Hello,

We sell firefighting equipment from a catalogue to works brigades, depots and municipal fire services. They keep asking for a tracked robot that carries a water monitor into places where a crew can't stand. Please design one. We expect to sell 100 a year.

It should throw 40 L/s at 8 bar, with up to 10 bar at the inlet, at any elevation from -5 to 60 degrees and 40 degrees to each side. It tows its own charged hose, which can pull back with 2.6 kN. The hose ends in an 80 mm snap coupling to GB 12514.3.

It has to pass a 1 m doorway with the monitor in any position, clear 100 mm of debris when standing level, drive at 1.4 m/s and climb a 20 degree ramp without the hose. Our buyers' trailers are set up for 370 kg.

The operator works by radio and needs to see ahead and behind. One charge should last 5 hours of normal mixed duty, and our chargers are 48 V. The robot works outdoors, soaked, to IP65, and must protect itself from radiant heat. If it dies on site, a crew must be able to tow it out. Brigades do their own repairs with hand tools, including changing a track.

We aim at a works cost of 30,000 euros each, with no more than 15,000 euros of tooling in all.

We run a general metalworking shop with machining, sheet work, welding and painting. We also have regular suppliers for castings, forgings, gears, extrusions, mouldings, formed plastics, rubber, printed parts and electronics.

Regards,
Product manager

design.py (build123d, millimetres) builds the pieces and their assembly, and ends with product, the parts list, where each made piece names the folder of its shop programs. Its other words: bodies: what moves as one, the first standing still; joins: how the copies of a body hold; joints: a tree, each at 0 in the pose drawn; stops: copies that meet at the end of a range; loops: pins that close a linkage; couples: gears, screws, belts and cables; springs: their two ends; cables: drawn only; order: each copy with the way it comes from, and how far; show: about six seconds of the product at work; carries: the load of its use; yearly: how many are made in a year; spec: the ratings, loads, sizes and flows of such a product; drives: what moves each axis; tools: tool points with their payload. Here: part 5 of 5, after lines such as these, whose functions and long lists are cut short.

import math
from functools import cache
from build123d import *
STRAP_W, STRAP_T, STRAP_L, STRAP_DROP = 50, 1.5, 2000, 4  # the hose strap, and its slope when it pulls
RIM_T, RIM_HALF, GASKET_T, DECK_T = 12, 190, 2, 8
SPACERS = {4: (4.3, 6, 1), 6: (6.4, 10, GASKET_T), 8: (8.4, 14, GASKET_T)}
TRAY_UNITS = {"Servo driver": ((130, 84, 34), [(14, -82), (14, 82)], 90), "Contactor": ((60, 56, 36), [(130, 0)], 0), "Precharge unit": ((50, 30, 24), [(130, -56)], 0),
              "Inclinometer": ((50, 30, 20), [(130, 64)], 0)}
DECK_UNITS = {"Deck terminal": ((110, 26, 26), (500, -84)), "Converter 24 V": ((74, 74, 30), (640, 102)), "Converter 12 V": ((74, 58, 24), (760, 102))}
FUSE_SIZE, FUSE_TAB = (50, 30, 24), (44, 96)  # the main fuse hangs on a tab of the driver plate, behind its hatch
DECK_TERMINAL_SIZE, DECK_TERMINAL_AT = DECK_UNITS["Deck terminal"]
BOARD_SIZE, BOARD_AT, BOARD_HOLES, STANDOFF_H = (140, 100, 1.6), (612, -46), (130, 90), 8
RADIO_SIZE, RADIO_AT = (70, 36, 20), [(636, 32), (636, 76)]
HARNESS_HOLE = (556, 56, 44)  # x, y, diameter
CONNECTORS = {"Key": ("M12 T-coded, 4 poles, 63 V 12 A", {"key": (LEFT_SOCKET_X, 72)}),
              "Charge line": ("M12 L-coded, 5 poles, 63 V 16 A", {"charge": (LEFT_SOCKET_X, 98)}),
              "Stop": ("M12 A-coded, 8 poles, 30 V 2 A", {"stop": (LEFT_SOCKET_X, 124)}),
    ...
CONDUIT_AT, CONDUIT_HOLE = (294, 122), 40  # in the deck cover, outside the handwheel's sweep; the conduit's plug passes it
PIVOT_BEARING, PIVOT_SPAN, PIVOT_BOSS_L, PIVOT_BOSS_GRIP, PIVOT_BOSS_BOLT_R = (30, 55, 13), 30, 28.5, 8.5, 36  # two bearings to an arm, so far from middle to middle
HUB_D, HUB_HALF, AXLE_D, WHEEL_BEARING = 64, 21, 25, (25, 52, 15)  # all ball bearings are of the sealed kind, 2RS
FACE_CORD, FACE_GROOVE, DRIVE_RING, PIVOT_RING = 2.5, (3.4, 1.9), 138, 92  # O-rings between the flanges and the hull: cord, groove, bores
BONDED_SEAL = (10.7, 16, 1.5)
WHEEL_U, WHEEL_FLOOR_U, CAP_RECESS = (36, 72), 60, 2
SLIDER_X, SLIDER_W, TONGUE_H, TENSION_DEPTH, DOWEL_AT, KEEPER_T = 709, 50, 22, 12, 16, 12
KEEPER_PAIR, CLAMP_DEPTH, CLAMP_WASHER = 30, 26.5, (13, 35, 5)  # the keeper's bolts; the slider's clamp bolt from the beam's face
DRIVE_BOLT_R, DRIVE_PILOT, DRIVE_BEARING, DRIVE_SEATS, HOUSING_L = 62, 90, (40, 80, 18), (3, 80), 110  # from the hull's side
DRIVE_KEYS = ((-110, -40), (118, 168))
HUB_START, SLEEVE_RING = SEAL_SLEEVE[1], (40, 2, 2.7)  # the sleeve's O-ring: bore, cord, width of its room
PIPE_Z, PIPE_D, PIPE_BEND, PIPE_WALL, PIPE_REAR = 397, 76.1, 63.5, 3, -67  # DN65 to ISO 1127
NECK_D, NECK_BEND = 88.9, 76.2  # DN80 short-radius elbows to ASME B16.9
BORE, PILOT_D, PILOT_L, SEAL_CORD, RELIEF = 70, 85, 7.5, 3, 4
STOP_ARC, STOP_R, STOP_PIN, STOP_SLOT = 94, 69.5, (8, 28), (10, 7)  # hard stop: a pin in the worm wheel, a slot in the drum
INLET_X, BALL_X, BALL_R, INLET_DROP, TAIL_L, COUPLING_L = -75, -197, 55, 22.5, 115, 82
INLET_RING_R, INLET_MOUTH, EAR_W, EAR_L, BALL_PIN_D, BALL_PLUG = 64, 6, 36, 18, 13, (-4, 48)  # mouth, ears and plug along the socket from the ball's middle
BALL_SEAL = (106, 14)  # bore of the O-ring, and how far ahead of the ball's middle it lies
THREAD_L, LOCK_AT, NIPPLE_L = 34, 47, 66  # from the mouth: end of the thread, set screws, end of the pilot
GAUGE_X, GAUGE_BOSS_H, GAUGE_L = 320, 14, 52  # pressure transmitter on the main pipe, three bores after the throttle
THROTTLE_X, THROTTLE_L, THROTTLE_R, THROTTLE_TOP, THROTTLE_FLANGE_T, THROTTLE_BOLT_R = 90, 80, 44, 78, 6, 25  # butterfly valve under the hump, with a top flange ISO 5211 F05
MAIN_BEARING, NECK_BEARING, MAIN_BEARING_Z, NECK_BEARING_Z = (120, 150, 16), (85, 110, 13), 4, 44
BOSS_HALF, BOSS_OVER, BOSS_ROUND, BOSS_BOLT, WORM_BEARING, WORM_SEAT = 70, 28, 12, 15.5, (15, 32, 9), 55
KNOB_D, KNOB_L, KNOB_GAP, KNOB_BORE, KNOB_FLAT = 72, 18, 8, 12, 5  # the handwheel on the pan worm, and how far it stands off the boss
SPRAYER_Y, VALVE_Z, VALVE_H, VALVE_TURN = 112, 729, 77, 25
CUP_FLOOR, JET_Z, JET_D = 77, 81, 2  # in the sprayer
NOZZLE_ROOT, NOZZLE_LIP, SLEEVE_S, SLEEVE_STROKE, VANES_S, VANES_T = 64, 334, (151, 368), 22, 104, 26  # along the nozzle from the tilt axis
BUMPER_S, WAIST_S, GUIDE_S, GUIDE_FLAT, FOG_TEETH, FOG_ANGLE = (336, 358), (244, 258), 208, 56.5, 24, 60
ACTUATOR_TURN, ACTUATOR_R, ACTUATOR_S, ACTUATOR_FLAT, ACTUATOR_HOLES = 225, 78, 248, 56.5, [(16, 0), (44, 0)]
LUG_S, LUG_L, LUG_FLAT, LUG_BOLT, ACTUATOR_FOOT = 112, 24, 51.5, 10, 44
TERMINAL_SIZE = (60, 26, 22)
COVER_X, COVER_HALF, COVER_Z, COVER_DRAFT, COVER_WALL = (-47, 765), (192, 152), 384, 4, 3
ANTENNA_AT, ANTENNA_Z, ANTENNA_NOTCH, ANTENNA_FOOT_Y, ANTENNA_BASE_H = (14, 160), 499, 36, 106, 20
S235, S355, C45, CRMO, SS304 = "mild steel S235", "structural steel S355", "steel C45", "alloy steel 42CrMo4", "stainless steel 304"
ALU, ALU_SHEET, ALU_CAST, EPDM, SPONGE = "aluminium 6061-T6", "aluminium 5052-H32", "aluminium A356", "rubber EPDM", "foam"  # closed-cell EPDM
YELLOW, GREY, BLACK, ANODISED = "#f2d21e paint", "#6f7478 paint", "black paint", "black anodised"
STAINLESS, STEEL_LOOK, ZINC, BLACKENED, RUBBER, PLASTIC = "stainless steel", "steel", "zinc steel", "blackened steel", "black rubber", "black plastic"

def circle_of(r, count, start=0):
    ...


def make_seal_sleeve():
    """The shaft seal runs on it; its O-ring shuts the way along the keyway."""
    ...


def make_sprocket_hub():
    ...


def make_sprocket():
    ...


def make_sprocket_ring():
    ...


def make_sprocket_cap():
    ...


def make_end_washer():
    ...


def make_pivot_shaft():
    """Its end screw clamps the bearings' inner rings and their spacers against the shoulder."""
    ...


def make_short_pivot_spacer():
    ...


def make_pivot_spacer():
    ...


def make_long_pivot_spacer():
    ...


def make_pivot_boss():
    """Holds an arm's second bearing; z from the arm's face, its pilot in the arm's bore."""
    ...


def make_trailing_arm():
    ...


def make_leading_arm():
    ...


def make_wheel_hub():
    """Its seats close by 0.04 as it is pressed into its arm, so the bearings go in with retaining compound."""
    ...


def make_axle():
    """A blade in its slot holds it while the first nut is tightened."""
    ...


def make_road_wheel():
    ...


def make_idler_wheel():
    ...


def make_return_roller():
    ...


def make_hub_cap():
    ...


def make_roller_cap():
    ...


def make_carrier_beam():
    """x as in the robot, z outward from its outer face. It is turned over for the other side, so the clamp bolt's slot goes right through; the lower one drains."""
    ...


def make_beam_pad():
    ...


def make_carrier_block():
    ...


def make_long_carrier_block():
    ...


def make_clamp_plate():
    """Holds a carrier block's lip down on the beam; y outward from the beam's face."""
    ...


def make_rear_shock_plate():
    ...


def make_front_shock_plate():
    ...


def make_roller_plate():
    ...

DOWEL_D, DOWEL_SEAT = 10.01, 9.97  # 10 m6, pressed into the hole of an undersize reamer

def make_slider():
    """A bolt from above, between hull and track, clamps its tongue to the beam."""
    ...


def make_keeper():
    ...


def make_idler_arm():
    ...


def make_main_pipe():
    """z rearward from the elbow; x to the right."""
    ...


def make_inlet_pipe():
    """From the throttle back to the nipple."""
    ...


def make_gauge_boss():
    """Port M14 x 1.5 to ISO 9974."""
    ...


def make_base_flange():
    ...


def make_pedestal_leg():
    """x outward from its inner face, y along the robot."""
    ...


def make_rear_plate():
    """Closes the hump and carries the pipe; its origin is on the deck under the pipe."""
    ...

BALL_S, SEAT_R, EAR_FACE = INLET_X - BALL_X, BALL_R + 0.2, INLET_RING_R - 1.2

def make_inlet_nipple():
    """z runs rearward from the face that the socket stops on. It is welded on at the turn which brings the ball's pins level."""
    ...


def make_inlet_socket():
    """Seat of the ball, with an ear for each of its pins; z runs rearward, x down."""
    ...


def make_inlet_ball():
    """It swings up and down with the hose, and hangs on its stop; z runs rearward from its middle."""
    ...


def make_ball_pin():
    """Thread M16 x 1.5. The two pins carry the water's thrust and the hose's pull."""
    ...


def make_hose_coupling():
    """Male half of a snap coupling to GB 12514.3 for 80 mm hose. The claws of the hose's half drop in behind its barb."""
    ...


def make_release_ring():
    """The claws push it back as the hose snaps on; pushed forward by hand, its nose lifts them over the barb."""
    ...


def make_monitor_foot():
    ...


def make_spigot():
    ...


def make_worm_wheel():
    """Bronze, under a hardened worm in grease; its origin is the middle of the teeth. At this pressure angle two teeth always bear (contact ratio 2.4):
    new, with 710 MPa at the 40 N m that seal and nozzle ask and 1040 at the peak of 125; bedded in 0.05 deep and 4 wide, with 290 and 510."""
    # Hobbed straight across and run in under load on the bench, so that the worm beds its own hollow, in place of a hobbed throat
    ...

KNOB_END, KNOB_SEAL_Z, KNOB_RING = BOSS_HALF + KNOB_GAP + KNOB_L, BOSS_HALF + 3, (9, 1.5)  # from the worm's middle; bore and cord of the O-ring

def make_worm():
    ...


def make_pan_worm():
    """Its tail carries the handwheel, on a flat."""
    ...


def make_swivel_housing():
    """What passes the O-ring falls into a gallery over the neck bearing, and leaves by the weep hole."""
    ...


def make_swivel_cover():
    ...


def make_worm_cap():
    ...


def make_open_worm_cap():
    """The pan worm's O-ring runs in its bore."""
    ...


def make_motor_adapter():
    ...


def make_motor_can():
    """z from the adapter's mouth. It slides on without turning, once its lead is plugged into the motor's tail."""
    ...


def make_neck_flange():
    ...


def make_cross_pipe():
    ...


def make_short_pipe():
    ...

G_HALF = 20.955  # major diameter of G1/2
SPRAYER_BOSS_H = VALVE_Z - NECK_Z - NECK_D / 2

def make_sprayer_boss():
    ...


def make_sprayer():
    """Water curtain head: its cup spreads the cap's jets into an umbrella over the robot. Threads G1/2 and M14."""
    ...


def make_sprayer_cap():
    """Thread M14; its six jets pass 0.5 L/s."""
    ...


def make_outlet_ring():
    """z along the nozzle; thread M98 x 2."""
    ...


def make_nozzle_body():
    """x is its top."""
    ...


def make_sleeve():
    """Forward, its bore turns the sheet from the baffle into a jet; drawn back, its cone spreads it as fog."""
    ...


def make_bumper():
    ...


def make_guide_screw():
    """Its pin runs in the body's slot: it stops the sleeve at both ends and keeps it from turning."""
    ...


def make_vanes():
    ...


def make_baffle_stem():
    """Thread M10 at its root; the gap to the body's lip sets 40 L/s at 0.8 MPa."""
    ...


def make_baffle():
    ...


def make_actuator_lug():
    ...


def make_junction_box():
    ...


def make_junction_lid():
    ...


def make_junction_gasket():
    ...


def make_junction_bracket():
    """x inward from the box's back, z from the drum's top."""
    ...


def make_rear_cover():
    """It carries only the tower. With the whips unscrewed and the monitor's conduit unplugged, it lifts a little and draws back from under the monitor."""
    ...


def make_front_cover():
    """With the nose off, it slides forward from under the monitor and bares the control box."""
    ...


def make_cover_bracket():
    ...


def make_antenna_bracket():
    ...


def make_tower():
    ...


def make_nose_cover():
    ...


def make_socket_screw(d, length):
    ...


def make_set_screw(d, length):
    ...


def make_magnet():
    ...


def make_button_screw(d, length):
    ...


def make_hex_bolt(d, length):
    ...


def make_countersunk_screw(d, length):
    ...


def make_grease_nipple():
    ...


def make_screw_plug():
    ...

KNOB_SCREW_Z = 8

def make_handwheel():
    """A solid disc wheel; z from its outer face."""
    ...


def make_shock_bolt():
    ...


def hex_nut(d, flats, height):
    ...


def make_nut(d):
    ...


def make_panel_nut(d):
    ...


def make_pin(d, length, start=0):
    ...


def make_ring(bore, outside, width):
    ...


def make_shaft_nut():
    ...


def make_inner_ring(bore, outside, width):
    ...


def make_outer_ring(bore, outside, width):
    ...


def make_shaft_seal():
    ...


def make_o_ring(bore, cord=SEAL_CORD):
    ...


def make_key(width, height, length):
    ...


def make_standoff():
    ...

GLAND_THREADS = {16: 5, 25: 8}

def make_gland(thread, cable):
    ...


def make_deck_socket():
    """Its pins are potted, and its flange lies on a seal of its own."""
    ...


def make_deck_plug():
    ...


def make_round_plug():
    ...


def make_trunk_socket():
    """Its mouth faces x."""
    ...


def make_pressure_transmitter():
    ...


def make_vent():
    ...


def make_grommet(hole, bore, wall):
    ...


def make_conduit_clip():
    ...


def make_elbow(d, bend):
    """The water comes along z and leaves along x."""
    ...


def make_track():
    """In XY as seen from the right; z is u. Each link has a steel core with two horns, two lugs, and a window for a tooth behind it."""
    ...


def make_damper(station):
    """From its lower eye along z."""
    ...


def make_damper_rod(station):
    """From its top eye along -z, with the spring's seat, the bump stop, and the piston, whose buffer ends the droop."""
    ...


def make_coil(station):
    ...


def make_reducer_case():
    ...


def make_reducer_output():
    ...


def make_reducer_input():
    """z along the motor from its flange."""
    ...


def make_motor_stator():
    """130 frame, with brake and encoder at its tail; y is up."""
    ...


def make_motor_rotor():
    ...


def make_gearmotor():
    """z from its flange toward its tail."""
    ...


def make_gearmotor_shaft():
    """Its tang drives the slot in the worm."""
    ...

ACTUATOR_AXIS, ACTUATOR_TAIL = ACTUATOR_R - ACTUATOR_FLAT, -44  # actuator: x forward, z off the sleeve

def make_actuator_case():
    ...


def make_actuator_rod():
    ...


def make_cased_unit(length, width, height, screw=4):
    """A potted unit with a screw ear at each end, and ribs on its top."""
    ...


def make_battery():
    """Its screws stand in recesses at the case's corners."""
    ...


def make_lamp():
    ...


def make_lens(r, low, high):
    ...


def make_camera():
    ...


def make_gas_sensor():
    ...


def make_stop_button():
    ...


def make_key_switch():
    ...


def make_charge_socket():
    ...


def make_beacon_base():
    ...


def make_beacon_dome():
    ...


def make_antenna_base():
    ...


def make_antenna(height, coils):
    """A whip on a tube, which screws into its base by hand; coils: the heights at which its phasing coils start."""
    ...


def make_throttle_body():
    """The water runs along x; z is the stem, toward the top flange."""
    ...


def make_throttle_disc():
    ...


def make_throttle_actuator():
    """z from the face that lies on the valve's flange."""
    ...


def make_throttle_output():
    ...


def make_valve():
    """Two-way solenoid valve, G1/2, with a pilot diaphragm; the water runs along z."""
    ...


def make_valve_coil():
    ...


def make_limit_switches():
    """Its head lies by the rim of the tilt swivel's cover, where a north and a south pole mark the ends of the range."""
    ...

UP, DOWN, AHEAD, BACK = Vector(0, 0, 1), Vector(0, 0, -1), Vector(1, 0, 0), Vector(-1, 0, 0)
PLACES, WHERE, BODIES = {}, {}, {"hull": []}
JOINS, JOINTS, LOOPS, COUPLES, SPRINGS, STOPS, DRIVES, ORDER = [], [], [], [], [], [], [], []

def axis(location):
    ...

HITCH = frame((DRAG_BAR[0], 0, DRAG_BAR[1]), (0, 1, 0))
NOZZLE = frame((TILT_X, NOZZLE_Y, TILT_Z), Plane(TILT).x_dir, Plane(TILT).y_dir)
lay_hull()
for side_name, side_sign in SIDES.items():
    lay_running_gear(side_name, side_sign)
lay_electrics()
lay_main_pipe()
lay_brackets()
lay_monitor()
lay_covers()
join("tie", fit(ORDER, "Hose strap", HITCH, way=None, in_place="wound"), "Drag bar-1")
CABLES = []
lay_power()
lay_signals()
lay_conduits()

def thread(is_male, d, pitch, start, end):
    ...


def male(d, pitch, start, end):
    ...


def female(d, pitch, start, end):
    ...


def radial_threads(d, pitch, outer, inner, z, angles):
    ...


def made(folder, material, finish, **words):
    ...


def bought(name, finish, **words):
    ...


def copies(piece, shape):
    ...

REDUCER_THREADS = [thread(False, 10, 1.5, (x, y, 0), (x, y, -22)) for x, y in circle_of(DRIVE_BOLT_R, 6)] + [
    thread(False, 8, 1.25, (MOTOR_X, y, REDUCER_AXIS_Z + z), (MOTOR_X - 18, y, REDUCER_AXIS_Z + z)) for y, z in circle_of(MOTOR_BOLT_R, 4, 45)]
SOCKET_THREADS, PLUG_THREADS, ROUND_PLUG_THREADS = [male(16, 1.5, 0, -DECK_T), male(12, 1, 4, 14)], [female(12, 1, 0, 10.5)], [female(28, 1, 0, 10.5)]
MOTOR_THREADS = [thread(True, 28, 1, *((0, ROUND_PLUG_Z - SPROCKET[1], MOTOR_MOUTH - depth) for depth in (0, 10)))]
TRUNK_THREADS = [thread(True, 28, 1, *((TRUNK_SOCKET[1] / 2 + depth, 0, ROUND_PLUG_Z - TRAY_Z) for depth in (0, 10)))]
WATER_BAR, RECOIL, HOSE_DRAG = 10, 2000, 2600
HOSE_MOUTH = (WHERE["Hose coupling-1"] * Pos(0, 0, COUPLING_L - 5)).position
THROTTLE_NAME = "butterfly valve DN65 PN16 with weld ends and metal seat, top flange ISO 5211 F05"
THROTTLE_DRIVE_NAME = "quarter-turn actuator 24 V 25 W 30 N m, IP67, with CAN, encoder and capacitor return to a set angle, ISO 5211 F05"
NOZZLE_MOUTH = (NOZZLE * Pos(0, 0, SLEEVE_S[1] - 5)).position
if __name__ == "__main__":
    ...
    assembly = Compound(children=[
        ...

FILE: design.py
        *copies("Seal sleeve", make_seal_sleeve()),  # Seal sleeve
        *copies("Sprocket hub", make_sprocket_hub()),  # Sprocket hub
        *copies("Sprocket", make_sprocket()),  # Sprocket
        *copies("Sprocket ring", make_sprocket_ring()),  # Sprocket ring
        *copies("Sprocket cap", make_sprocket_cap()),  # Sprocket cap
        *copies("End washer", make_end_washer()),  # End washer
        *copies("Pivot shaft", make_pivot_shaft()),  # Pivot shaft
        *copies("Pivot spacer", make_pivot_spacer()),  # Pivot spacer
        *copies("Short pivot spacer", make_short_pivot_spacer()),  # Short pivot spacer
        *copies("Long pivot spacer", make_long_pivot_spacer()),  # Long pivot spacer
        *copies("Pivot boss", make_pivot_boss()),  # Pivot boss
        *copies("Trailing arm", make_trailing_arm()),  # Trailing arm
        *copies("Leading arm", make_leading_arm()),  # Leading arm
        *copies("Wheel hub", make_wheel_hub()),  # Wheel hub
        *copies("Axle", make_axle()),  # Axle
        *copies("Road wheel", make_road_wheel()),  # Road wheel
        *copies("Idler wheel", make_idler_wheel()),  # Idler wheel
        *copies("Return roller", make_return_roller()),  # Return roller
        *copies("Hub cap", make_hub_cap()),  # Hub cap
        *copies("Roller cap", make_roller_cap()),  # Roller cap
        *copies("Carrier beam", make_carrier_beam()),  # Carrier beam
        *copies("Beam pad", make_beam_pad()),  # Beam pad
        *copies("Carrier block", make_carrier_block()),  # Carrier block
        *copies("Long carrier block", make_long_carrier_block()),  # Long carrier block
        *copies("Clamp plate", make_clamp_plate()),  # Clamp plate
        *copies("Rear shock plate", make_rear_shock_plate()),  # Rear shock plate
        *copies("Front shock plate", make_front_shock_plate()),  # Front shock plate
        *copies("Roller plate", make_roller_plate()),  # Roller plate
        *copies("Slider", make_slider()),  # Slider
        *copies("Keeper", make_keeper()),  # Keeper
        *copies("Idler arm", make_idler_arm()),  # Idler arm
        *copies("Main pipe", make_main_pipe()),  # Main pipe
        *copies("Inlet pipe", make_inlet_pipe()),  # Inlet pipe
        *copies("Gauge boss", make_gauge_boss()),  # Gauge boss
        *copies("Base flange", make_base_flange()),  # Base flange
        *copies("Pedestal leg", make_pedestal_leg()),  # Pedestal leg
        *copies("Rear plate", make_rear_plate()),  # Rear plate
        *copies("Inlet nipple", make_inlet_nipple()),  # Inlet nipple
        *copies("Inlet socket", make_inlet_socket()),  # Inlet socket
        *copies("Inlet ball", make_inlet_ball()),  # Inlet ball
        *copies("Ball pin", make_ball_pin()),  # Ball pin
        *copies("Hose coupling", make_hose_coupling()),  # Hose coupling
        *copies("Release ring", make_release_ring()),  # Release ring
        *copies("Monitor foot", make_monitor_foot()),  # Monitor foot
        *copies("Spigot", make_spigot()),  # Spigot
        *copies("Worm wheel", make_worm_wheel()),  # Worm wheel
        *copies("Worm", make_worm()),  # Worm
        *copies("Pan worm", make_pan_worm()),  # Pan worm
        *copies("Swivel housing", make_swivel_housing()),  # Swivel housing
        *copies("Swivel cover", make_swivel_cover()),  # Swivel cover
        *copies("Worm cap", make_worm_cap()),  # Worm cap
        *copies("Open worm cap", make_open_worm_cap()),  # Open worm cap
        *copies("Motor adapter", make_motor_adapter()),  # Motor adapter
        *copies("Motor can", make_motor_can()),  # Motor can
        *copies("Neck flange", make_neck_flange()),  # Neck flange
        *copies("Cross pipe", make_cross_pipe()),  # Cross pipe
        *copies("Short pipe", make_short_pipe()),  # Short pipe
        *copies("Sprayer boss", make_sprayer_boss()),  # Sprayer boss
        *copies("Sprayer", make_sprayer()),  # Sprayer
        *copies("Sprayer cap", make_sprayer_cap()),  # Sprayer cap
        *copies("Outlet ring", make_outlet_ring()),  # Outlet ring
        *copies("Nozzle body", make_nozzle_body()),  # Nozzle body
        *copies("Sleeve", make_sleeve()),  # Sleeve
        *copies("Bumper", make_bumper()),  # Bumper
        *copies("Guide screw", make_guide_screw()),  # Guide screw
        *copies("Vanes", make_vanes()),  # Vanes
        *copies("Baffle stem", make_baffle_stem()),  # Baffle stem
        *copies("Baffle", make_baffle()),  # Baffle
        *copies("Actuator lug", make_actuator_lug()),  # Actuator lug
        *copies("Junction box", make_junction_box()),  # Junction box
        *copies("Junction lid", make_junction_lid()),  # Junction lid
        *copies("Junction gasket", make_junction_gasket()),  # Junction gasket
        *copies("Junction bracket", make_junction_bracket()),  # Junction bracket
        *copies("Rear cover", make_rear_cover()),  # Rear cover
        *copies("Front cover", make_front_cover()),  # Front cover
        *copies("Cover bracket", make_cover_bracket()),  # Cover bracket
        *copies("Antenna bracket", make_antenna_bracket()),  # Antenna bracket
        *copies("Tower", make_tower()),  # Tower
        *copies("Nose cover", make_nose_cover()),  # Nose cover
        *copies("Track", make_track()),  # Track
        *copies("Rear damper", make_damper("rear")),  # Rear damper
        *copies("Rear damper rod", make_damper_rod("rear")),  # Rear damper rod
        *copies("Rear spring", make_coil("rear")),  # Rear spring
        *copies("Middle damper", make_damper("middle")),  # Middle damper
        *copies("Middle damper rod", make_damper_rod("middle")),  # Middle damper rod
        *copies("Middle spring", make_coil("middle")),  # Middle spring
        *copies("Front damper", make_damper("front")),  # Front damper
        *copies("Front damper rod", make_damper_rod("front")),  # Front damper rod
        *copies("Front spring", make_coil("front")),  # Front spring
        *copies("Reducer case", make_reducer_case()),  # Reducer case
        *copies("Reducer output", make_reducer_output()),  # Reducer output
        *copies("Reducer input", make_reducer_input()),  # Reducer input
        *copies("Motor stator", make_motor_stator()),  # Motor stator
        *copies("Motor rotor", make_motor_rotor()),  # Motor rotor
        *copies("Gearmotor", make_gearmotor()),  # Gearmotor
        *copies("Gearmotor shaft", make_gearmotor_shaft()),  # Gearmotor shaft
        *copies("Actuator case", make_actuator_case()),  # Actuator case
        *copies("Actuator rod", make_actuator_rod()),  # Actuator rod
        *copies("Wheel bearing inner ring", make_inner_ring(*WHEEL_BEARING)),  # Wheel bearing inner ring
        *copies("Wheel bearing outer ring", make_outer_ring(*WHEEL_BEARING)),  # Wheel bearing outer ring
        *copies("Pivot bearing inner ring", make_inner_ring(*PIVOT_BEARING)),  # Pivot bearing inner ring
        *copies("Pivot bearing outer ring", make_outer_ring(*PIVOT_BEARING)),  # Pivot bearing outer ring
        *copies("Worm bearing inner ring", make_inner_ring(*WORM_BEARING)),  # Worm bearing inner ring
        *copies("Worm bearing outer ring", make_outer_ring(*WORM_BEARING)),  # Worm bearing outer ring
        *copies("Drive bearing inner ring", make_inner_ring(*DRIVE_BEARING)),  # Drive bearing inner ring
        *copies("Drive bearing outer ring", make_outer_ring(*DRIVE_BEARING)),  # Drive bearing outer ring
        *copies("Main bearing inner ring", make_inner_ring(*MAIN_BEARING)),  # Main bearing inner ring
        *copies("Main bearing outer ring", make_outer_ring(*MAIN_BEARING)),  # Main bearing outer ring
        *copies("Neck bearing inner ring", make_inner_ring(*NECK_BEARING)),  # Neck bearing inner ring
        *copies("Neck bearing outer ring", make_outer_ring(*NECK_BEARING)),  # Neck bearing outer ring
        *copies("Shaft seal", make_shaft_seal()),  # Shaft seal
        *copies("Shaft nut", make_shaft_nut()),  # Shaft nut
        *copies("Reducer key", make_key(10, 8, DRIVE_KEYS[0][1] - DRIVE_KEYS[0][0])),  # Reducer key
        *copies("Sprocket key", make_key(12, 8, DRIVE_KEYS[1][1] - DRIVE_KEYS[1][0])),  # Sprocket key
        *copies("Wheel key", make_key(8, 7, 16)),  # Wheel key
        *copies("O-ring 80", make_o_ring(80)),  # O-ring 80
        *copies("O-ring 84", make_o_ring(84)),  # O-ring 84
        *copies("O-ring 106", make_o_ring(BALL_SEAL[0])),  # O-ring 106
        *copies("O-ring 40", make_o_ring(*SLEEVE_RING[:2])),  # O-ring 40
        *copies("O-ring 9", make_o_ring(*KNOB_RING)),  # O-ring 9
        *copies("O-ring 87", make_o_ring(87)),  # O-ring 87
        *copies("O-ring 60", make_o_ring(60, 1.5)),  # O-ring 60
        *copies("O-ring 92", make_o_ring(PIVOT_RING, FACE_CORD)),  # O-ring 92
        *copies("O-ring 138", make_o_ring(DRIVE_RING, FACE_CORD)),  # O-ring 138
        *copies("Bonded seal", make_ring(*BONDED_SEAL)),  # Bonded seal
        *copies("Vent", make_vent()),  # Vent
        *copies("Gasket spacer M4", make_ring(*SPACERS[4])),  # Gasket spacer M4
        *copies("Gasket spacer M6", make_ring(*SPACERS[6])),  # Gasket spacer M6
        *copies("Gasket spacer M8", make_ring(*SPACERS[8])),  # Gasket spacer M8
        *copies("Cover washer", make_ring(5.3, 10, 1)),  # Cover washer
        *copies("Main elbow", make_elbow(PIPE_D, PIPE_BEND)),  # Main elbow
        *copies("Neck elbow", make_elbow(NECK_D, NECK_BEND)),  # Neck elbow
        *copies("Throttle body", make_throttle_body()),  # Throttle body
        *copies("Throttle disc", make_throttle_disc()),  # Throttle disc
        *copies("Throttle actuator", make_throttle_actuator()),  # Throttle actuator
        *copies("Throttle actuator output", make_throttle_output()),  # Throttle actuator output
        *copies("Handwheel", make_handwheel()),  # Handwheel
        *copies("Valve", make_valve()),  # Valve
        *copies("Valve coil", make_valve_coil()),  # Valve coil
        *copies("Limit switches", make_limit_switches()),  # Limit switches
        *copies("Battery", make_battery()),  # Battery
        *copies("Servo driver", make_cased_unit(*TRAY_UNITS["Servo driver"][0])),  # Servo driver
        *copies("Contactor", make_cased_unit(*TRAY_UNITS["Contactor"][0])),  # Contactor
        *copies("Precharge unit", make_cased_unit(*TRAY_UNITS["Precharge unit"][0])),  # Precharge unit
        *copies("Inclinometer", make_cased_unit(*TRAY_UNITS["Inclinometer"][0])),  # Inclinometer
        *copies("Main fuse", make_cased_unit(*FUSE_SIZE)),  # Main fuse
        *copies("Converter 24 V", make_cased_unit(*DECK_UNITS["Converter 24 V"][0])),  # Converter 24 V
        *copies("Converter 12 V", make_cased_unit(*DECK_UNITS["Converter 12 V"][0])),  # Converter 12 V
        *copies("Data radio", make_cased_unit(*RADIO_SIZE)),  # Data radio
        *copies("Video radio", make_cased_unit(*RADIO_SIZE)),  # Video radio
        *copies("Terminal block", make_cased_unit(*TERMINAL_SIZE)),  # Terminal block
        *copies("Deck terminal", make_cased_unit(*DECK_TERMINAL_SIZE)),  # Deck terminal
        *copies("Trunk socket", make_trunk_socket()),  # Trunk socket
        *copies("Trunk plug", make_round_plug()),  # Trunk plug
        *copies("Motor plug", make_round_plug()),  # Motor plug
        *copies("Monitor socket", make_trunk_socket()),  # Monitor socket
        *copies("Monitor plug", make_round_plug()),  # Monitor plug
        *copies("Key deck socket", make_deck_socket()),  # Key deck socket
        *copies("Key deck plug", make_deck_plug()),  # Key deck plug
        *copies("Charge line deck socket", make_deck_socket()),  # Charge line deck socket
        *copies("Charge line deck plug", make_deck_plug()),  # Charge line deck plug
        *copies("Stop deck socket", make_deck_socket()),  # Stop deck socket
        *copies("Stop deck plug", make_deck_plug()),  # Stop deck plug
        *copies("Camera deck socket", make_deck_socket()),  # Camera deck socket
        *copies("Camera deck plug", make_deck_plug()),  # Camera deck plug
        *copies("Light deck socket", make_deck_socket()),  # Light deck socket
        *copies("Light deck plug", make_deck_plug()),  # Light deck plug
        *copies("Bus deck socket", make_deck_socket()),  # Bus deck socket
        *copies("Bus deck plug", make_deck_plug()),  # Bus deck plug
        *copies("Coaxial deck socket", make_deck_socket()),  # Coaxial deck socket
        *copies("Coaxial deck plug", make_deck_plug()),  # Coaxial deck plug
        *copies("Pressure transmitter", make_pressure_transmitter()),  # Pressure transmitter
        *copies("Lamp", make_lamp()),  # Lamp
        *copies("Lamp glass", make_lens(28, 1, 5)),  # Lamp glass
        *copies("Camera", make_camera()),  # Camera
        *copies("Camera lens", make_lens(19, 4, 10)),  # Camera lens
        *copies("Gas sensor", make_gas_sensor()),  # Gas sensor
        *copies("Stop button", make_stop_button()),  # Stop button
        *copies("Key switch", make_key_switch()),  # Key switch
        *copies("Charge socket", make_charge_socket()),  # Charge socket
        *copies("Brake socket", make_charge_socket()),  # Brake socket
        *copies("Beacon base", make_beacon_base()),  # Beacon base
        *copies("Beacon dome", make_beacon_dome()),  # Beacon dome
        *copies("Antenna base", make_antenna_base()),  # Antenna base
        *copies("Data antenna", make_antenna(920, (272, 612))),  # Data antenna
        *copies("Video antenna", make_antenna(1080, (556,))),  # Video antenna
        *copies("Panel nut M16", make_panel_nut(16)),  # Panel nut M16
        *copies("Panel nut M22", make_panel_nut(22)),  # Panel nut M22
        *copies("Panel nut M36", make_panel_nut(36)),  # Panel nut M36
        *copies("Panel nut M60", make_panel_nut(60)),  # Panel nut M60
        *copies("Gland M16", make_gland(16, 11)),  # Gland M16
        *copies("Gland M25", make_gland(25, 20)),  # Gland M25
        *copies("Harness grommet", make_grommet(HARNESS_HOLE[2], 38, DECK_T)),  # Harness grommet
        *copies("Conduit grommet", make_grommet(CONDUIT_HOLE, 21, COVER_WALL + 1)),  # Conduit grommet
        *copies("Conduit clip", make_conduit_clip()),  # Conduit clip
        *copies("Standoff", make_standoff()),  # Standoff
        *copies("Shock bolt, thread lock", make_shock_bolt()),  # Shock bolt, thread lock
        *copies("Dowel", make_pin(DOWEL_D, 30)),  # Dowel
        *copies("Stop pin", make_pin(*STOP_PIN)),  # Stop pin
        *copies("Monitor stud, thread lock", make_pin(10, 30, -30)),  # Monitor stud, thread lock
        *copies("Tension nut, thread lock", hex_nut(12, 18, 6)),  # Tension nut, thread lock
        *copies("Axle nut, thread lock", make_nut(20)),  # Axle nut, thread lock
        *copies("Nut M6, thread lock", make_nut(6)),  # Nut M6, thread lock
        *copies("Nut M10, thread lock", make_nut(10)),  # Nut M10, thread lock
        *copies("Nut M12, thread lock", make_nut(12)),  # Nut M12, thread lock
        *copies("Grease plug, thread lock", make_set_screw(8, 8)),  # Grease plug, thread lock
        *copies("Grease nipple", make_grease_nipple()),  # Grease nipple
        *copies("Ball grease plug", make_screw_plug()),  # Ball grease plug
        *copies("Inlet set screw, thread lock", make_set_screw(8, 12)),  # Inlet set screw, thread lock
        *copies("Sprayer set screw, thread lock", make_set_screw(8, 16)),  # Sprayer set screw, thread lock
        *copies("Limit magnet", make_magnet()),  # Limit magnet
        *copies("Tower screw", make_button_screw(4, 10)),  # Tower screw
        *copies("Cap screw", make_socket_screw(5, 20)),  # Cap screw
        *copies("Motor screw", make_socket_screw(8, 30)),  # Motor screw
        *copies("Housing screw", make_socket_screw(10, 40)),  # Housing screw
        *copies("Sprocket bolt", make_socket_screw(10, 25)),  # Sprocket bolt
        *copies("End screw, thread lock", make_countersunk_screw(10, 25)),  # End screw, thread lock
        *copies("Sprocket cap screw", make_socket_screw(6, 20)),  # Sprocket cap screw
        *copies("Pivot bolt, thread lock", make_hex_bolt(10, 20)),  # Pivot bolt, thread lock
        *copies("Beam bolt", make_hex_bolt(10, 55)),  # Beam bolt
        *copies("Keeper bolt", make_hex_bolt(10, 25)),  # Keeper bolt
        *copies("Slider clamp bolt", make_hex_bolt(12, 35)),  # Slider clamp bolt
        *copies("Slider clamp washer", make_ring(*CLAMP_WASHER)),  # Slider clamp washer
        *copies("Handwheel set screw, thread lock", make_set_screw(6, 16)),  # Handwheel set screw, thread lock
        *copies("Tension screw", make_hex_bolt(12, 100)),  # Tension screw
        *copies("Block screw", make_socket_screw(10, 100)),  # Block screw
        *copies("Long block screw", make_socket_screw(10, 120)),  # Long block screw
        *copies("Clamp bolt", make_hex_bolt(8, 20)),  # Clamp bolt
        *copies("Idler bolt", make_hex_bolt(12, 35)),  # Idler bolt
        *copies("Battery screw, thread lock", make_socket_screw(8, 12)),  # Battery screw, thread lock
        *copies("Driver plate screw, thread lock", make_socket_screw(6, 12)),  # Driver plate screw, thread lock
        *copies("Unit screw, thread lock", make_socket_screw(4, 8)),  # Unit screw, thread lock
        *copies("Deck bolt", make_hex_bolt(8, 20)),  # Deck bolt
        *copies("Board screw", make_socket_screw(3, 6)),  # Board screw
        *copies("Lid bolt", make_hex_bolt(6, 14)),  # Lid bolt
        *copies("Pedestal bolt, thread lock", make_hex_bolt(8, 16)),  # Pedestal bolt, thread lock
        *copies("Bracket screw, thread lock", make_socket_screw(5, 12)),  # Bracket screw, thread lock
        *copies("Cover screw", make_button_screw(5, 10)),  # Cover screw
        *copies("Nose screw", make_button_screw(5, 16)),  # Nose screw
        *copies("Swivel cover screw", make_button_screw(5, 16)),  # Swivel cover screw
        *copies("Worm cap screw", make_button_screw(4, 14)),  # Worm cap screw
        *copies("Adapter screw", make_socket_screw(4, 35)),  # Adapter screw
        *copies("Gearmotor screw", make_socket_screw(3, 10)),  # Gearmotor screw
        *copies("Can screw", make_socket_screw(4, 16)),  # Can screw
        *copies("Flange bolt", make_hex_bolt(6, 16)),  # Flange bolt
        *copies("Actuator screw, thread lock", make_socket_screw(5, 10)),  # Actuator screw, thread lock
        *copies("Lug screw", make_socket_screw(5, 30)),  # Lug screw
        *copies("Junction lid screw", make_socket_screw(4, 16)),  # Junction lid screw
        *copies("Clip screw, thread lock", make_button_screw(6, 12)),  # Clip screw, thread lock
        *copies("Foot screw", make_socket_screw(6, 30)),  # Foot screw
    ])

product = {
    "name": "Tracked firefighting robot",
    "yearly": 100,
    "pieces": {
        "Belly": made("belly", S355, GREY),
        "Hull side": made("hull_side", S355, GREY),
        "Drag bar": made("drag_bar", S355, GREY),
        "Nose plate": made("nose_plate", S355, GREY),
        "Fuse hatch": made("fuse_hatch", S235, GREY),
        "Fuse hatch gasket": made("fuse_hatch_gasket", SPONGE, RUBBER),
        "Battery rail": made("battery_rail", S235, GREY),
        "Ledge": made("ledge", S235, GREY),
        "Hull rim": made("hull_rim", S355, GREY),
        "Deck gasket": made("deck_gasket", SPONGE, RUBBER),
        "Deck": made("deck", S355, GREY),
        "Driver plate": made("driver_plate", ALU_SHEET, "aluminium"),
        "Control box wall": made("control_box_wall", S235, GREY),
        "Control box rim": made("control_box_rim", S235, GREY),
        "Control box gasket": made("control_box_gasket", SPONGE, RUBBER),
        "Control box lid": made("control_box_lid", S235, GREY),
        "Control board": made("control_board", "FR4", "green plastic"),
        "Nose block": made("nose_block", S235, GREY),
        "Drive housing": made("drive_housing", C45, BLACK),
        "Drive shaft": made("drive_shaft", CRMO, BLACKENED, threads=[male(40, 1.5, -9, 0.5)]),
        "Seal sleeve": made("seal_sleeve", SS304, STAINLESS),
        "Sprocket hub": made("sprocket_hub", C45, BLACK),
        "Sprocket": made("sprocket", "wear steel 450 HB", BLACK),
        "Sprocket ring": made("sprocket_ring", S355, BLACK),
        "Sprocket cap": made("sprocket_cap", ALU, BLACK),
        "End washer": made("end_washer", C45, ZINC),
        "Pivot shaft": made("pivot_shaft", C45, BLACK),
        "Pivot spacer": made("pivot_spacer", SS304, STAINLESS),
        "Short pivot spacer": made("short_pivot_spacer", SS304, STAINLESS),
        "Long pivot spacer": made("long_pivot_spacer", SS304, STAINLESS),
        "Pivot boss": made("pivot_boss", ALU, ANODISED),
        "Trailing arm": made("trailing_arm", S355, BLACK),
        "Leading arm": made("leading_arm", S355, BLACK),
        "Wheel hub": made("wheel_hub", C45, BLACK),
        "Axle": made("axle", C45, BLACKENED, threads=[male(20, 2.5, s * (WHEEL_FLOOR_U + 12), s * (WHEEL_FLOOR_U - 1)) for s in (-1, 1)]),
        "Road wheel": made("road_wheel", ALU, ANODISED),
        "Idler wheel": made("idler_wheel", ALU, ANODISED),
        "Return roller": made("return_roller", ALU, ANODISED),
        "Hub cap": made("hub_cap", ALU, ANODISED),
        "Roller cap": made("roller_cap", ALU, ANODISED),
        "Carrier beam": made("carrier_beam", C45, GREY),
        "Beam pad": made("beam_pad", ALU, GREY),
        "Carrier block": made("carrier_block", ALU, ANODISED),
        "Long carrier block": made("long_carrier_block", ALU, ANODISED),
        "Clamp plate": made("clamp_plate", ALU_SHEET, ANODISED),
        "Rear shock plate": made("rear_shock_plate", S355, BLACK),
        "Front shock plate": made("front_shock_plate", S355, BLACK),
        "Roller plate": made("roller_plate", S355, BLACK),
        "Slider": made("slider", C45, BLACK, threads=[thread(False, 12, 1.75, (SLIDER_W / 2, 0, -TENSION_DEPTH), (22 - SLIDER_W / 2, 0, -TENSION_DEPTH))]),
        "Keeper": made("keeper", S355, BLACK),
        "Idler arm": made("idler_arm", S355, BLACK),
        "Main pipe": made("main_pipe", SS304, STAINLESS),
        "Inlet pipe": made("inlet_pipe", SS304, STAINLESS),
        "Gauge boss": made("gauge_boss", SS304, STAINLESS, threads=[female(14, 1.5, GAUGE_BOSS_H, -4)]),
        "Base flange": made("base_flange", SS304, YELLOW),
        "Pedestal leg": made("pedestal_leg", SS304, STAINLESS),
        "Rear plate": made("rear_plate", SS304, YELLOW),
        "Inlet nipple": made("inlet_nipple", SS304, YELLOW, threads=[male(90, 2, RELIEF, THREAD_L)]),
        "Inlet socket": made("inlet_socket", ALU, ANODISED, threads=[female(90, 2, 0, THREAD_L + 0.5 - RELIEF), *radial_threads(16, 1.5, EAR_FACE, SEAT_R, BALL_S, (90, 270)),
                                                                     *radial_threads(8, 1, EAR_FACE, SEAT_R, BALL_S + BALL_PLUG[0], BALL_PLUG[1:])]),
        "Inlet ball": made("inlet_ball", ALU, ANODISED, threads=[female(90, 2, TAIL_L, TAIL_L - THREAD_L - 0.5 + RELIEF)]),
        "Ball pin": made("ball_pin", SS304, BLACKENED, threads=[male(16, 1.5, -2.3, SEAT_R + 0.2 - EAR_FACE)]),
        "Hose coupling": made("hose_coupling", ALU, ANODISED, threads=[male(90, 2, -RELIEF, -THREAD_L)]),
        "Release ring": made("release_ring", ALU, ANODISED),
        "Monitor foot": made("monitor_foot", ALU, YELLOW),
        "Spigot": made("spigot", SS304, STAINLESS),
        "Worm wheel": made("worm_wheel", "phosphor bronze", "bronze"),
        "Worm": made("worm", CRMO, STEEL_LOOK),
        "Pan worm": made("pan_worm", CRMO, STEEL_LOOK),
        "Swivel housing": made("swivel_housing", ALU, YELLOW),
        "Swivel cover": made("swivel_cover", ALU, ANODISED),
        "Worm cap": made("worm_cap", ALU, ANODISED),
        "Open worm cap": made("open_worm_cap", ALU, ANODISED),
        "Motor adapter": made("motor_adapter", ALU, ANODISED),
        "Motor can": made("motor_can", ALU, ANODISED),
        "Neck flange": made("neck_flange", SS304, YELLOW),
        "Cross pipe": made("cross_pipe", SS304, YELLOW),
        "Short pipe": made("short_pipe", SS304, YELLOW),
        "Sprayer boss": made("sprayer_boss", SS304, YELLOW, threads=[male(G_HALF, 1.814, SPRAYER_BOSS_H + 3, SPRAYER_BOSS_H + 13)]),
        "Sprayer": made("sprayer", ALU, ANODISED, threads=[male(G_HALF, 1.814, -3, -13), female(14, 2, CUP_FLOOR, CUP_FLOOR - 22)]),
        "Sprayer cap": made("sprayer_cap", ALU, ANODISED, threads=[male(14, 2, CUP_FLOOR - 3, CUP_FLOOR - 18)]),

        "Outlet ring": made("outlet_ring", SS304, YELLOW, threads=[male(98, 2, NECK_BEND + 4, VANES_S - 11)]),
        "Nozzle body": made("nozzle_body", ALU, ANODISED, threads=[female(98, 2, NECK_BEND + 2, VANES_S - 8 - RELIEF)]),
        "Sleeve": made("sleeve", ALU, ANODISED, threads=[thread(False, 10, 1.5, (GUIDE_FLAT, 0, GUIDE_S), (45, 0, GUIDE_S))]),
        "Bumper": made("bumper", "TPU", "#f2d21e plastic"),
        "Guide screw": made("guide_screw", SS304, STAINLESS, threads=[male(10, 1.5, -2.5, -10.5)]),
        "Vanes": made("vanes", ALU, ANODISED),
        "Baffle stem": made("baffle_stem", SS304, STAINLESS, threads=[male(10, 1.5, VANES_S - 13, VANES_S + 3), male(12, 1.75, NOZZLE_LIP + 22.5, NOZZLE_LIP + 7)]),
        "Baffle": made("baffle", ALU, ANODISED),
        "Actuator lug": made("actuator_lug", ALU, ANODISED),
        "Junction box": made("junction_box", ALU, YELLOW),
        "Junction lid": made("junction_lid", ALU, YELLOW),
        "Junction gasket": made("junction_gasket", SPONGE, RUBBER),
        "Junction bracket": made("junction_bracket", SS304, YELLOW),
        "Rear cover": made("rear_cover", "PC V0", YELLOW),
        "Front cover": made("front_cover", "PC V0", YELLOW),
        "Cover bracket": made("cover_bracket", S235, GREY),
        "Antenna bracket": made("antenna_bracket", S355, GREY),
        "Tower": made("tower", ALU_CAST, YELLOW),
        "Nose cover": made("nose_cover", ALU_CAST, YELLOW),
        "Track": bought("flame-retardant rubber track 160 x 87 x 29 with steel cores", RUBBER, material="rubber CR", grams=20000),
        "Hose strap": bought(f"hose strap of aramid webbing {STRAP_W} x {STRAP_T} x {STRAP_L}, breaking at 30 kN, with two sewn eyes and a hook-and-loop keeper", "black fabric", material="aramid webbing", flexible=True, grams=220),
        "Rear damper": bought("rear coil-over shock absorber 57 N/mm", "#1d3f66 paint", grams=220),
        "Rear damper rod": bought("rear coil-over shock absorber 57 N/mm", BLACK, grams=130),
        "Rear spring": bought("rear coil-over shock absorber 57 N/mm", BLACK, material="spring steel", grams=275),
        "Middle damper": bought("middle coil-over shock absorber 20 N/mm", "#1d3f66 paint", grams=220),
        "Middle damper rod": bought("middle coil-over shock absorber 20 N/mm", BLACK, grams=130),
        "Middle spring": bought("middle coil-over shock absorber 20 N/mm", BLACK, material="spring steel", grams=120),
        "Front damper": bought("front coil-over shock absorber 57 N/mm", "#1d3f66 paint", grams=220),
        "Front damper rod": bought("front coil-over shock absorber 57 N/mm", BLACK, grams=130),
        "Front spring": bought("front coil-over shock absorber 57 N/mm", BLACK, material="spring steel", grams=200),
        "Reducer case": bought("bevel-planetary reducer 30:1, 400 N m, hollow shaft 35", "#3b5f8a paint", grams=9500, threads=REDUCER_THREADS),
        "Reducer output": bought("bevel-planetary reducer 30:1, 400 N m, hollow shaft 35", STEEL_LOOK, grams=3000),
        "Reducer input": bought("bevel-planetary reducer 30:1, 400 N m, hollow shaft 35", STEEL_LOOK, grams=500),
        "Motor stator": bought("servo motor 48 V 2.5 kW 3000 rpm 8 N m with encoder and 10 N m spring brake", BLACK, grams=8500, threads=MOTOR_THREADS),
        "Motor rotor": bought("servo motor 48 V 2.5 kW 3000 rpm 8 N m with encoder and 10 N m spring brake", STEEL_LOOK, grams=3300),
        "Gearmotor": bought("DC servo motor 24 V 60 W with 25:1 gearhead, 4 N m, multi-turn absolute encoder and suppression", STEEL_LOOK, grams=850),
        "Gearmotor shaft": bought("DC servo motor 24 V 60 W with 25:1 gearhead, 4 N m, multi-turn absolute encoder and suppression", STEEL_LOOK, grams=60),
        "Actuator case": bought("linear screw actuator 24 V 30 W 1500 N with potentiometer and end switches", BLACK, grams=520),
        "Actuator rod": bought("linear screw actuator 24 V 30 W 1500 N with potentiometer and end switches", STAINLESS, grams=70, threads=[thread(True, 6, 1, *((LUG_S - ACTUATOR_S + x, 0, ACTUATOR_AXIS) for x in (LUG_L / 2, -LUG_L / 2 - 8)))]),
        "Wheel bearing inner ring": bought("BEARING 6205", STEEL_LOOK),
        "Wheel bearing outer ring": bought("BEARING 6205", STEEL_LOOK),
        "Pivot bearing inner ring": bought("sealed stainless ball bearing S6006-2RS", STEEL_LOOK, grams=46),
        "Pivot bearing outer ring": bought("sealed stainless ball bearing S6006-2RS", STEEL_LOOK, grams=70),
        "Worm bearing inner ring": bought("BEARING 6002", STEEL_LOOK),
        "Worm bearing outer ring": bought("BEARING 6002", STEEL_LOOK),
        "Drive bearing inner ring": bought("sealed ball bearing 6208-2RS C3", STEEL_LOOK, grams=148),
        "Drive bearing outer ring": bought("sealed ball bearing 6208-2RS C3", STEEL_LOOK, grams=222),
        "Main bearing inner ring": bought("sealed stainless ball bearing S61824-2RS", STEEL_LOOK, grams=204),
        "Main bearing outer ring": bought("sealed stainless ball bearing S61824-2RS", STEEL_LOOK, grams=306),
        "Neck bearing inner ring": bought("sealed stainless ball bearing S61817-2RS", STEEL_LOOK, grams=108),
        "Neck bearing outer ring": bought("sealed stainless ball bearing S61817-2RS", STEEL_LOOK, grams=162),
        "Shaft seal": bought("double-lip shaft seal 50 x 80 x 10", RUBBER, material="rubber FKM"),
        "Shaft nut": bought("self-locking shaft nut M40 x 1.5", BLACKENED, threads=[female(40, 1.5, 0, 9)]),
        "Reducer key": bought("parallel key DIN 6885 A 10 x 8 x 70", STEEL_LOOK),
        "Sprocket key": bought("parallel key DIN 6885 A 12 x 8 x 50", STEEL_LOOK),
        "Wheel key": bought("parallel key DIN 6885 A 8 x 7 x 16", STEEL_LOOK),
        "O-ring 80": bought("ORING 80x3", RUBBER, material="rubber EPDM"),
        "O-ring 84": bought("ORING 84x3", RUBBER, material="rubber EPDM"),
        "O-ring 106": bought("ORING 106x3", RUBBER, material="rubber EPDM"),
        "O-ring 40": bought("ORING 40x2", RUBBER, material="rubber NBR"),
        "O-ring 9": bought("ORING 9x1.5", RUBBER, material="rubber NBR"),
        "O-ring 87": bought("ORING 87x3", RUBBER, material="rubber EPDM"),
        "O-ring 60": bought("ORING 60x1.5", RUBBER, material="rubber EPDM"),
        "O-ring 92": bought("ORING 92x2.5", RUBBER, material="rubber EPDM"),
        "O-ring 138": bought("ORING 138x2.5", RUBBER, material="rubber EPDM"),
        "Bonded seal": bought("bonded sealing washer M10, 10.7 x 16 x 1.5", ZINC),
        "Vent": bought("membrane pressure vent M16 x 1.5, IP68", STAINLESS, threads=[male(16, 1.5, 0, -8)]),
        "Gasket spacer M4": bought("spacer washer 4.3 x 6 x 1", STAINLESS),
        "Gasket spacer M6": bought("spacer washer 6.4 x 10 x 2", STAINLESS),
        "Gasket spacer M8": bought("spacer washer 8.4 x 14 x 2", STAINLESS),
        "Cover washer": bought("ISO7089 M5", STAINLESS),
        "Main elbow": bought("butt-weld elbow 90 deg DN65 short radius", STAINLESS, material=SS304),
        "Neck elbow": bought("butt-weld elbow 90 deg DN80 short radius", YELLOW, material=SS304),
        "Throttle body": bought(THROTTLE_NAME, STAINLESS, material=SS304),
        "Throttle disc": bought(THROTTLE_NAME, STAINLESS, material=SS304),
        "Throttle actuator": bought(THROTTLE_DRIVE_NAME, BLACK, grams=1150, threads=[thread(False, 6, 1, (x, y, 0), (x, y, 12)) for x, y in circle_of(THROTTLE_BOLT_R, 4, 45)]),
        "Throttle actuator output": bought(THROTTLE_DRIVE_NAME, STEEL_LOOK, grams=80),
        "Handwheel": bought("solid disc handwheel 72, bore 12 H7, tapped for an M6 set screw", ANODISED, material=ALU, threads=radial_threads(6, 1, KNOB_D / 2, KNOB_BORE / 2, KNOB_SCREW_Z, [90])),
        "Valve": bought("solenoid valve G1/2 24 V 8 W 16 bar, normally open", "brass", grams=480, threads=[female(G_HALF, 1.814, 0, 15), female(G_HALF, 1.814, VALVE_H, VALVE_H - 15)]),
        "Valve coil": bought("solenoid valve G1/2 24 V 8 W 16 bar, normally open", PLASTIC, grams=220),
        "Limit switches": bought("sealed twin magnetic limit switch 24 V, north and south pole", PLASTIC, grams=120),
        "Battery": bought("lithium iron phosphate battery 48 V 80 Ah in a steel case, with protection board, isolator, charge fuse and thermistor", "#27496d paint", grams=39000),
        "Servo driver": bought("servo driver 48 V 70 A, 140 A peak, with 24 V logic supply, CAN, brake output and safe torque off", BLACK, grams=700),
        "Contactor": bought("contactor 48 V 200 A with 24 V coil and mirror contact", PLASTIC, grams=350),
        "Precharge unit": bought("precharge relay 60 V 10 A with 24 V coil and 47 ohm 25 W resistor, with a fused sense lead on each side", "aluminium", grams=70),
        "Inclinometer": bought("two-axis inclinometer with gyro 24 V 1 W, CAN", "aluminium", grams=70),
        "Main fuse": bought("fuse 58 V 150 A in its holder, with a 15 A branch", "red plastic", grams=90),
        "Converter 24 V": bought("converter 48 V to 24 V 15 A with enable input", "aluminium", grams=300),
        "Converter 12 V": bought("converter 48 V to 12 V 5 A", "aluminium", grams=200),
        "Data radio": bought("data radio 12 V 2 W with external antenna", "aluminium", grams=90),
        "Video radio": bought("video transmitter 12 V 6 W with external antenna", "aluminium", grams=90),
        "Terminal block": bought("plug-in terminal block 16 poles 10 A, with a keyed plug for each lead", "grey plastic", grams=50),
        "Deck terminal": bought("terminal block 22 poles 20 A", "grey plastic", grams=90),
        "Trunk socket": bought("keyed round socket, 4 poles 20 A and 18 signal poles, in a surface housing", "aluminium", grams=130, threads=TRUNK_THREADS),
        "Trunk plug": bought("keyed round plug, 4 poles 20 A and 18 signal poles", "nickel", grams=90, threads=ROUND_PLUG_THREADS),
        "Motor plug": bought("keyed round plug, 4 poles 80 A", "nickel", grams=110, threads=ROUND_PLUG_THREADS),
        "Monitor socket": bought("keyed round socket, 16 poles 5 A, IP67, potted in a surface housing with its seal", "aluminium", grams=130, threads=TRUNK_THREADS),
        "Monitor plug": bought("keyed round plug, 16 poles 5 A, IP67, with a gland for 20 mm conduit", "nickel", grams=90, threads=ROUND_PLUG_THREADS),
        **{f"{kind} deck socket": bought(f"panel socket {coding}, IP67, with seal and leads, for an M16 x 1.5 hole", "nickel", grams=22, threads=SOCKET_THREADS) for kind, (coding, _) in CONNECTORS.items()},
        **{f"{kind} deck plug": bought(f"screw plug {coding}, IP67, moulded on its lead", PLASTIC, grams=18, threads=PLUG_THREADS) for kind, (coding, _) in CONNECTORS.items()},
        "Pressure transmitter": bought("pressure transmitter 16 bar 24 V with CAN, M14 x 1.5 with seal, IP67", STAINLESS, grams=70, threads=[male(14, 1.5, 0, -12)]),
        "Lamp": bought("LED spot lamp 24 V 10 W", "aluminium", grams=260, threads=[male(60, 1.5, 0, -44)]),
        "Lamp glass": bought("LED spot lamp 24 V 10 W", "clear", material="glass"),
        "Camera": bought("camera 12 V 2 W IP68", "chrome", grams=130, threads=[male(36, 1.5, 0, -40)]),
        "Camera lens": bought("camera 12 V 2 W IP68", "black plastic", material="glass"),
        "Gas sensor": bought("gas and temperature sensor 24 V with CAN", STAINLESS, grams=60, threads=[male(22, 1.5, 0, -26)]),
        "Stop button": bought("emergency stop button 22 mm, latching, three contacts 24 V 6 A, potted, IP67", "red plastic", grams=60, threads=[male(22, 1.5, 0, -40)]),
        "Key switch": bought("key switch 22 mm 60 V 2 A, potted, IP67", "chrome", grams=70, threads=[male(22, 1.5, 0, -40)]),
        "Charge socket": bought("charging socket 60 V 15 A with cap, potted, IP67", PLASTIC, grams=50, threads=[male(22, 1.5, 0, -24)]),
        "Brake socket": bought("panel socket 24 V 5 A with cap and seal, IP67", PLASTIC, grams=50, threads=[male(22, 1.5, 0, -24)]),
        "Beacon base": bought("LED beacon with sounder 24 V 5 W", PLASTIC, grams=140, threads=[male(22, 1.5, 0, -14)]),
        "Beacon dome": bought("LED beacon with sounder 24 V 5 W", "#d3141a plastic", material="PC"),
        "Antenna base": bought("bulkhead antenna base 50 ohm, IP67", STAINLESS, grams=60, threads=[male(16, 1, 0, -14), female(16, 1, ANTENNA_BASE_H, ANTENNA_BASE_H - 15)]),
        "Data antenna": bought("whip antenna for data, 50 ohm", STAINLESS, grams=200, threads=[male(16, 1, ANTENNA_BASE_H, ANTENNA_BASE_H - 14)]),
        "Video antenna": bought("whip antenna for video, 50 ohm", STAINLESS, grams=200, threads=[male(16, 1, ANTENNA_BASE_H, ANTENNA_BASE_H - 14)]),
        "Panel nut M16": bought("panel nut M16 x 1", STAINLESS, threads=[female(16, 1, 0, 5)]),
        "Panel nut M22": bought("panel nut M22 x 1.5", STAINLESS, threads=[female(22, 1.5, 0, 5)]),
        "Panel nut M36": bought("panel nut M36 x 1.5", STAINLESS, threads=[female(36, 1.5, 0, 5)]),
        "Panel nut M60": bought("panel nut M60 x 1.5", STAINLESS, threads=[female(60, 1.5, 0, 5)]),
        "Gland M16": bought("conduit gland M16 x 1.5", "nickel", material="brass C360", threads=[male(16, 1.5, 0, -GLAND_THREADS[16])]),
        "Gland M25": bought("conduit gland M25 x 1.5", "nickel", material="brass C360", threads=[male(25, 1.5, 0, -GLAND_THREADS[25])]),
        "Harness grommet": bought("grommet for a 44 mm hole", RUBBER, material=EPDM),
        "Conduit grommet": bought("split grommet for a 40 mm hole", RUBBER, material=EPDM),
        "Conduit clip": bought("P-clip for 10 mm conduit", PLASTIC),
        "Standoff": bought("male-female standoff M3 x 8", "brass", threads=[male(3, 0.5, 0, -6), female(3, 0.5, STANDOFF_H, STANDOFF_H - 6.5)]),
        "Shock bolt, thread lock": bought("shoulder screw ISO 7379 16 x 25 M12, class 12.9", BLACKENED, material=CRMO, threads=[male(12, 1.75, -25, -43)]),
        "Dowel": bought("hardened dowel pin ISO 8734 10 x 30", STEEL_LOOK, material="bearing steel 100Cr6"),
        "Stop pin": bought("hardened dowel pin ISO 8734 8 x 28", STEEL_LOOK, material="bearing steel 100Cr6"),
        "Monitor stud, thread lock": bought("ROD M10x30", STAINLESS),
        "Tension nut, thread lock": bought("ISO4035 M12", STAINLESS),
        "Axle nut, thread lock": bought("ISO4035 M20", ZINC),
        "Nut M6, thread lock": bought("ISO4032 M6", STAINLESS),
        "Nut M10, thread lock": bought("ISO4032 M10", STAINLESS),
        "Nut M12, thread lock": bought("ISO4032 M12", STAINLESS),
        "Grease plug, thread lock": bought("ISO4026 M8x8", STAINLESS),
        "Grease nipple": bought("flush grease nipple DIN 3405 M6", STAINLESS, threads=[male(6, 1, 0, -6)]),
        "Ball grease plug": bought("hexagon screw plug M8 x 1 with collar", STAINLESS, threads=[male(8, 1, 0, -6)]),
        "Inlet set screw, thread lock": bought("ISO4026 M8x12", STAINLESS),
        "Sprayer set screw, thread lock": bought("ISO4026 M8x16", STAINLESS),
        "Limit magnet": bought("MAGNET 6x6", "nickel"),
        "Tower screw": bought("ISO7380 M4x10", STAINLESS),
        "Cap screw": bought("ISO4762 M5x20", STAINLESS),
        "Motor screw": bought("ISO4762 M8x30", BLACKENED),
        "Housing screw": bought("ISO4762 M10x40", BLACKENED),
        "Sprocket bolt": bought("ISO4762 M10x25", BLACKENED),
        "End screw, thread lock": bought("ISO10642 M10x25", ZINC),
        "Sprocket cap screw": bought("ISO4762 M6x20", STAINLESS),
        "Pivot bolt, thread lock": bought("ISO4017 M10x20", ZINC),
        "Beam bolt": bought("ISO4017 M10x55", ZINC),
        "Keeper bolt": bought("ISO4017 M10x25", ZINC),
        "Slider clamp bolt": bought("ISO4017 M12x35", ZINC),
        "Slider clamp washer": bought("hardened washer DIN 6340, 13 x 35 x 5", ZINC, material=C45),
        "Handwheel set screw, thread lock": bought("ISO4026 M6x16", STAINLESS),
        "Tension screw": bought("ISO4017 M12x100", STAINLESS),
        "Block screw": bought("ISO4762 M10x100", BLACKENED),
        "Long block screw": bought("ISO4762 M10x120", BLACKENED),
        "Clamp bolt": bought("ISO4017 M8x20", ZINC),
        "Idler bolt": bought("ISO4017 M12x35", ZINC),
        "Battery screw, thread lock": bought("ISO4762 M8x12", ZINC),
        "Driver plate screw, thread lock": bought("ISO4762 M6x12", ZINC),
        "Unit screw, thread lock": bought("ISO4762 M4x8", ZINC),
        "Deck bolt": bought("ISO4017 M8x20", STAINLESS),
        "Board screw": bought("ISO4762 M3x6", STAINLESS),
        "Lid bolt": bought("ISO4017 M6x14", STAINLESS),
        "Pedestal bolt, thread lock": bought("ISO4017 M8x16", STAINLESS),
        "Bracket screw, thread lock": bought("ISO4762 M5x12", STAINLESS),
        "Cover screw": bought("ISO7380 M5x10", STAINLESS),
        "Nose screw": bought("ISO7380 M5x16", STAINLESS),
        "Swivel cover screw": bought("ISO7380 M5x16", STAINLESS),
        "Worm cap screw": bought("ISO7380 M4x14", STAINLESS),
        "Adapter screw": bought("ISO4762 M4x35", STAINLESS),
        "Gearmotor screw": bought("ISO4762 M3x10", STAINLESS),
        "Can screw": bought("ISO4762 M4x16", STAINLESS),
        "Flange bolt": bought("ISO4017 M6x16", STAINLESS),
        "Actuator screw, thread lock": bought("ISO4762 M5x10", STAINLESS),
        "Lug screw": bought("ISO4762 M5x30", STAINLESS),
        "Junction lid screw": bought("ISO4762 M4x16", STAINLESS),
        "Clip screw, thread lock": bought("ISO7380 M6x12", STAINLESS),
        "Foot screw": bought("ISO4762 M6x30", STAINLESS),
    },
    "bodies": BODIES, "joins": JOINS, "joints": JOINTS, "stops": STOPS, "loops": LOOPS, "couples": COUPLES, "springs": SPRINGS, "drives": DRIVES, "order": ORDER, "cables": CABLES,
    "carries": [{"on": ["Deck-1"], "newtons": 1000}],
    "tools": [{"on": "Baffle-1", "at": (NOZZLE * Pos(0, 0, NOZZLE_LIP + 10)).position, "payload_kg": 3}],  # the water in the nozzle and its elbow, with a margin
    "show": [{"move": {"right track": 360, "left track": 360, "throttle": 60}, "seconds": 1.5}, {"move": {"pan": 40, "tilt": 45}, "seconds": 1.5}, {"move": {"throttle": 0, "pattern": SLEEVE_STROKE}, "seconds": 0.8},
             {"move": {"pan": -40, "tilt": 30}, "seconds": 1.2}, {"move": {"throttle": 60, "pattern": 0}, "seconds": 0.6}, {"move": {"pan": 0, "tilt": 0}, "seconds": 1}],
    "spec": {"grams": 370000, "run_hours": 5, "ip": 65,
             "size": [1375, 820, 1580], "volts": 48, "watts": 5300, "use": "vehicle, outdoor, wet",
             "flows": [{"of": "water", "bar": WATER_BAR, "in": HOSE_MOUTH, "out": NOZZLE_MOUTH, "open": {"throttle": 0}, "shut": {"throttle": 90}}],
             "loads": [{"on": "Baffle-1", "newtons": RECOIL, "way": -axis(NOZZLE)}, {"on": "Hose coupling-1", "newtons": HOSE_DRAG, "way": axis(WHERE["Hose coupling-1"])},  # for strength
                       {"on": "Drag bar-1", "newtons": HOSE_DRAG, "way": BACK.rotate(Axis.Y, -STRAP_DROP), "at": HITCH.position},  # the hose's drag in use
                       *({"in": copy, "bar": WATER_BAR} for copy in ("Main pipe-1", "Cross pipe-1", "Nozzle body-1"))]},
}
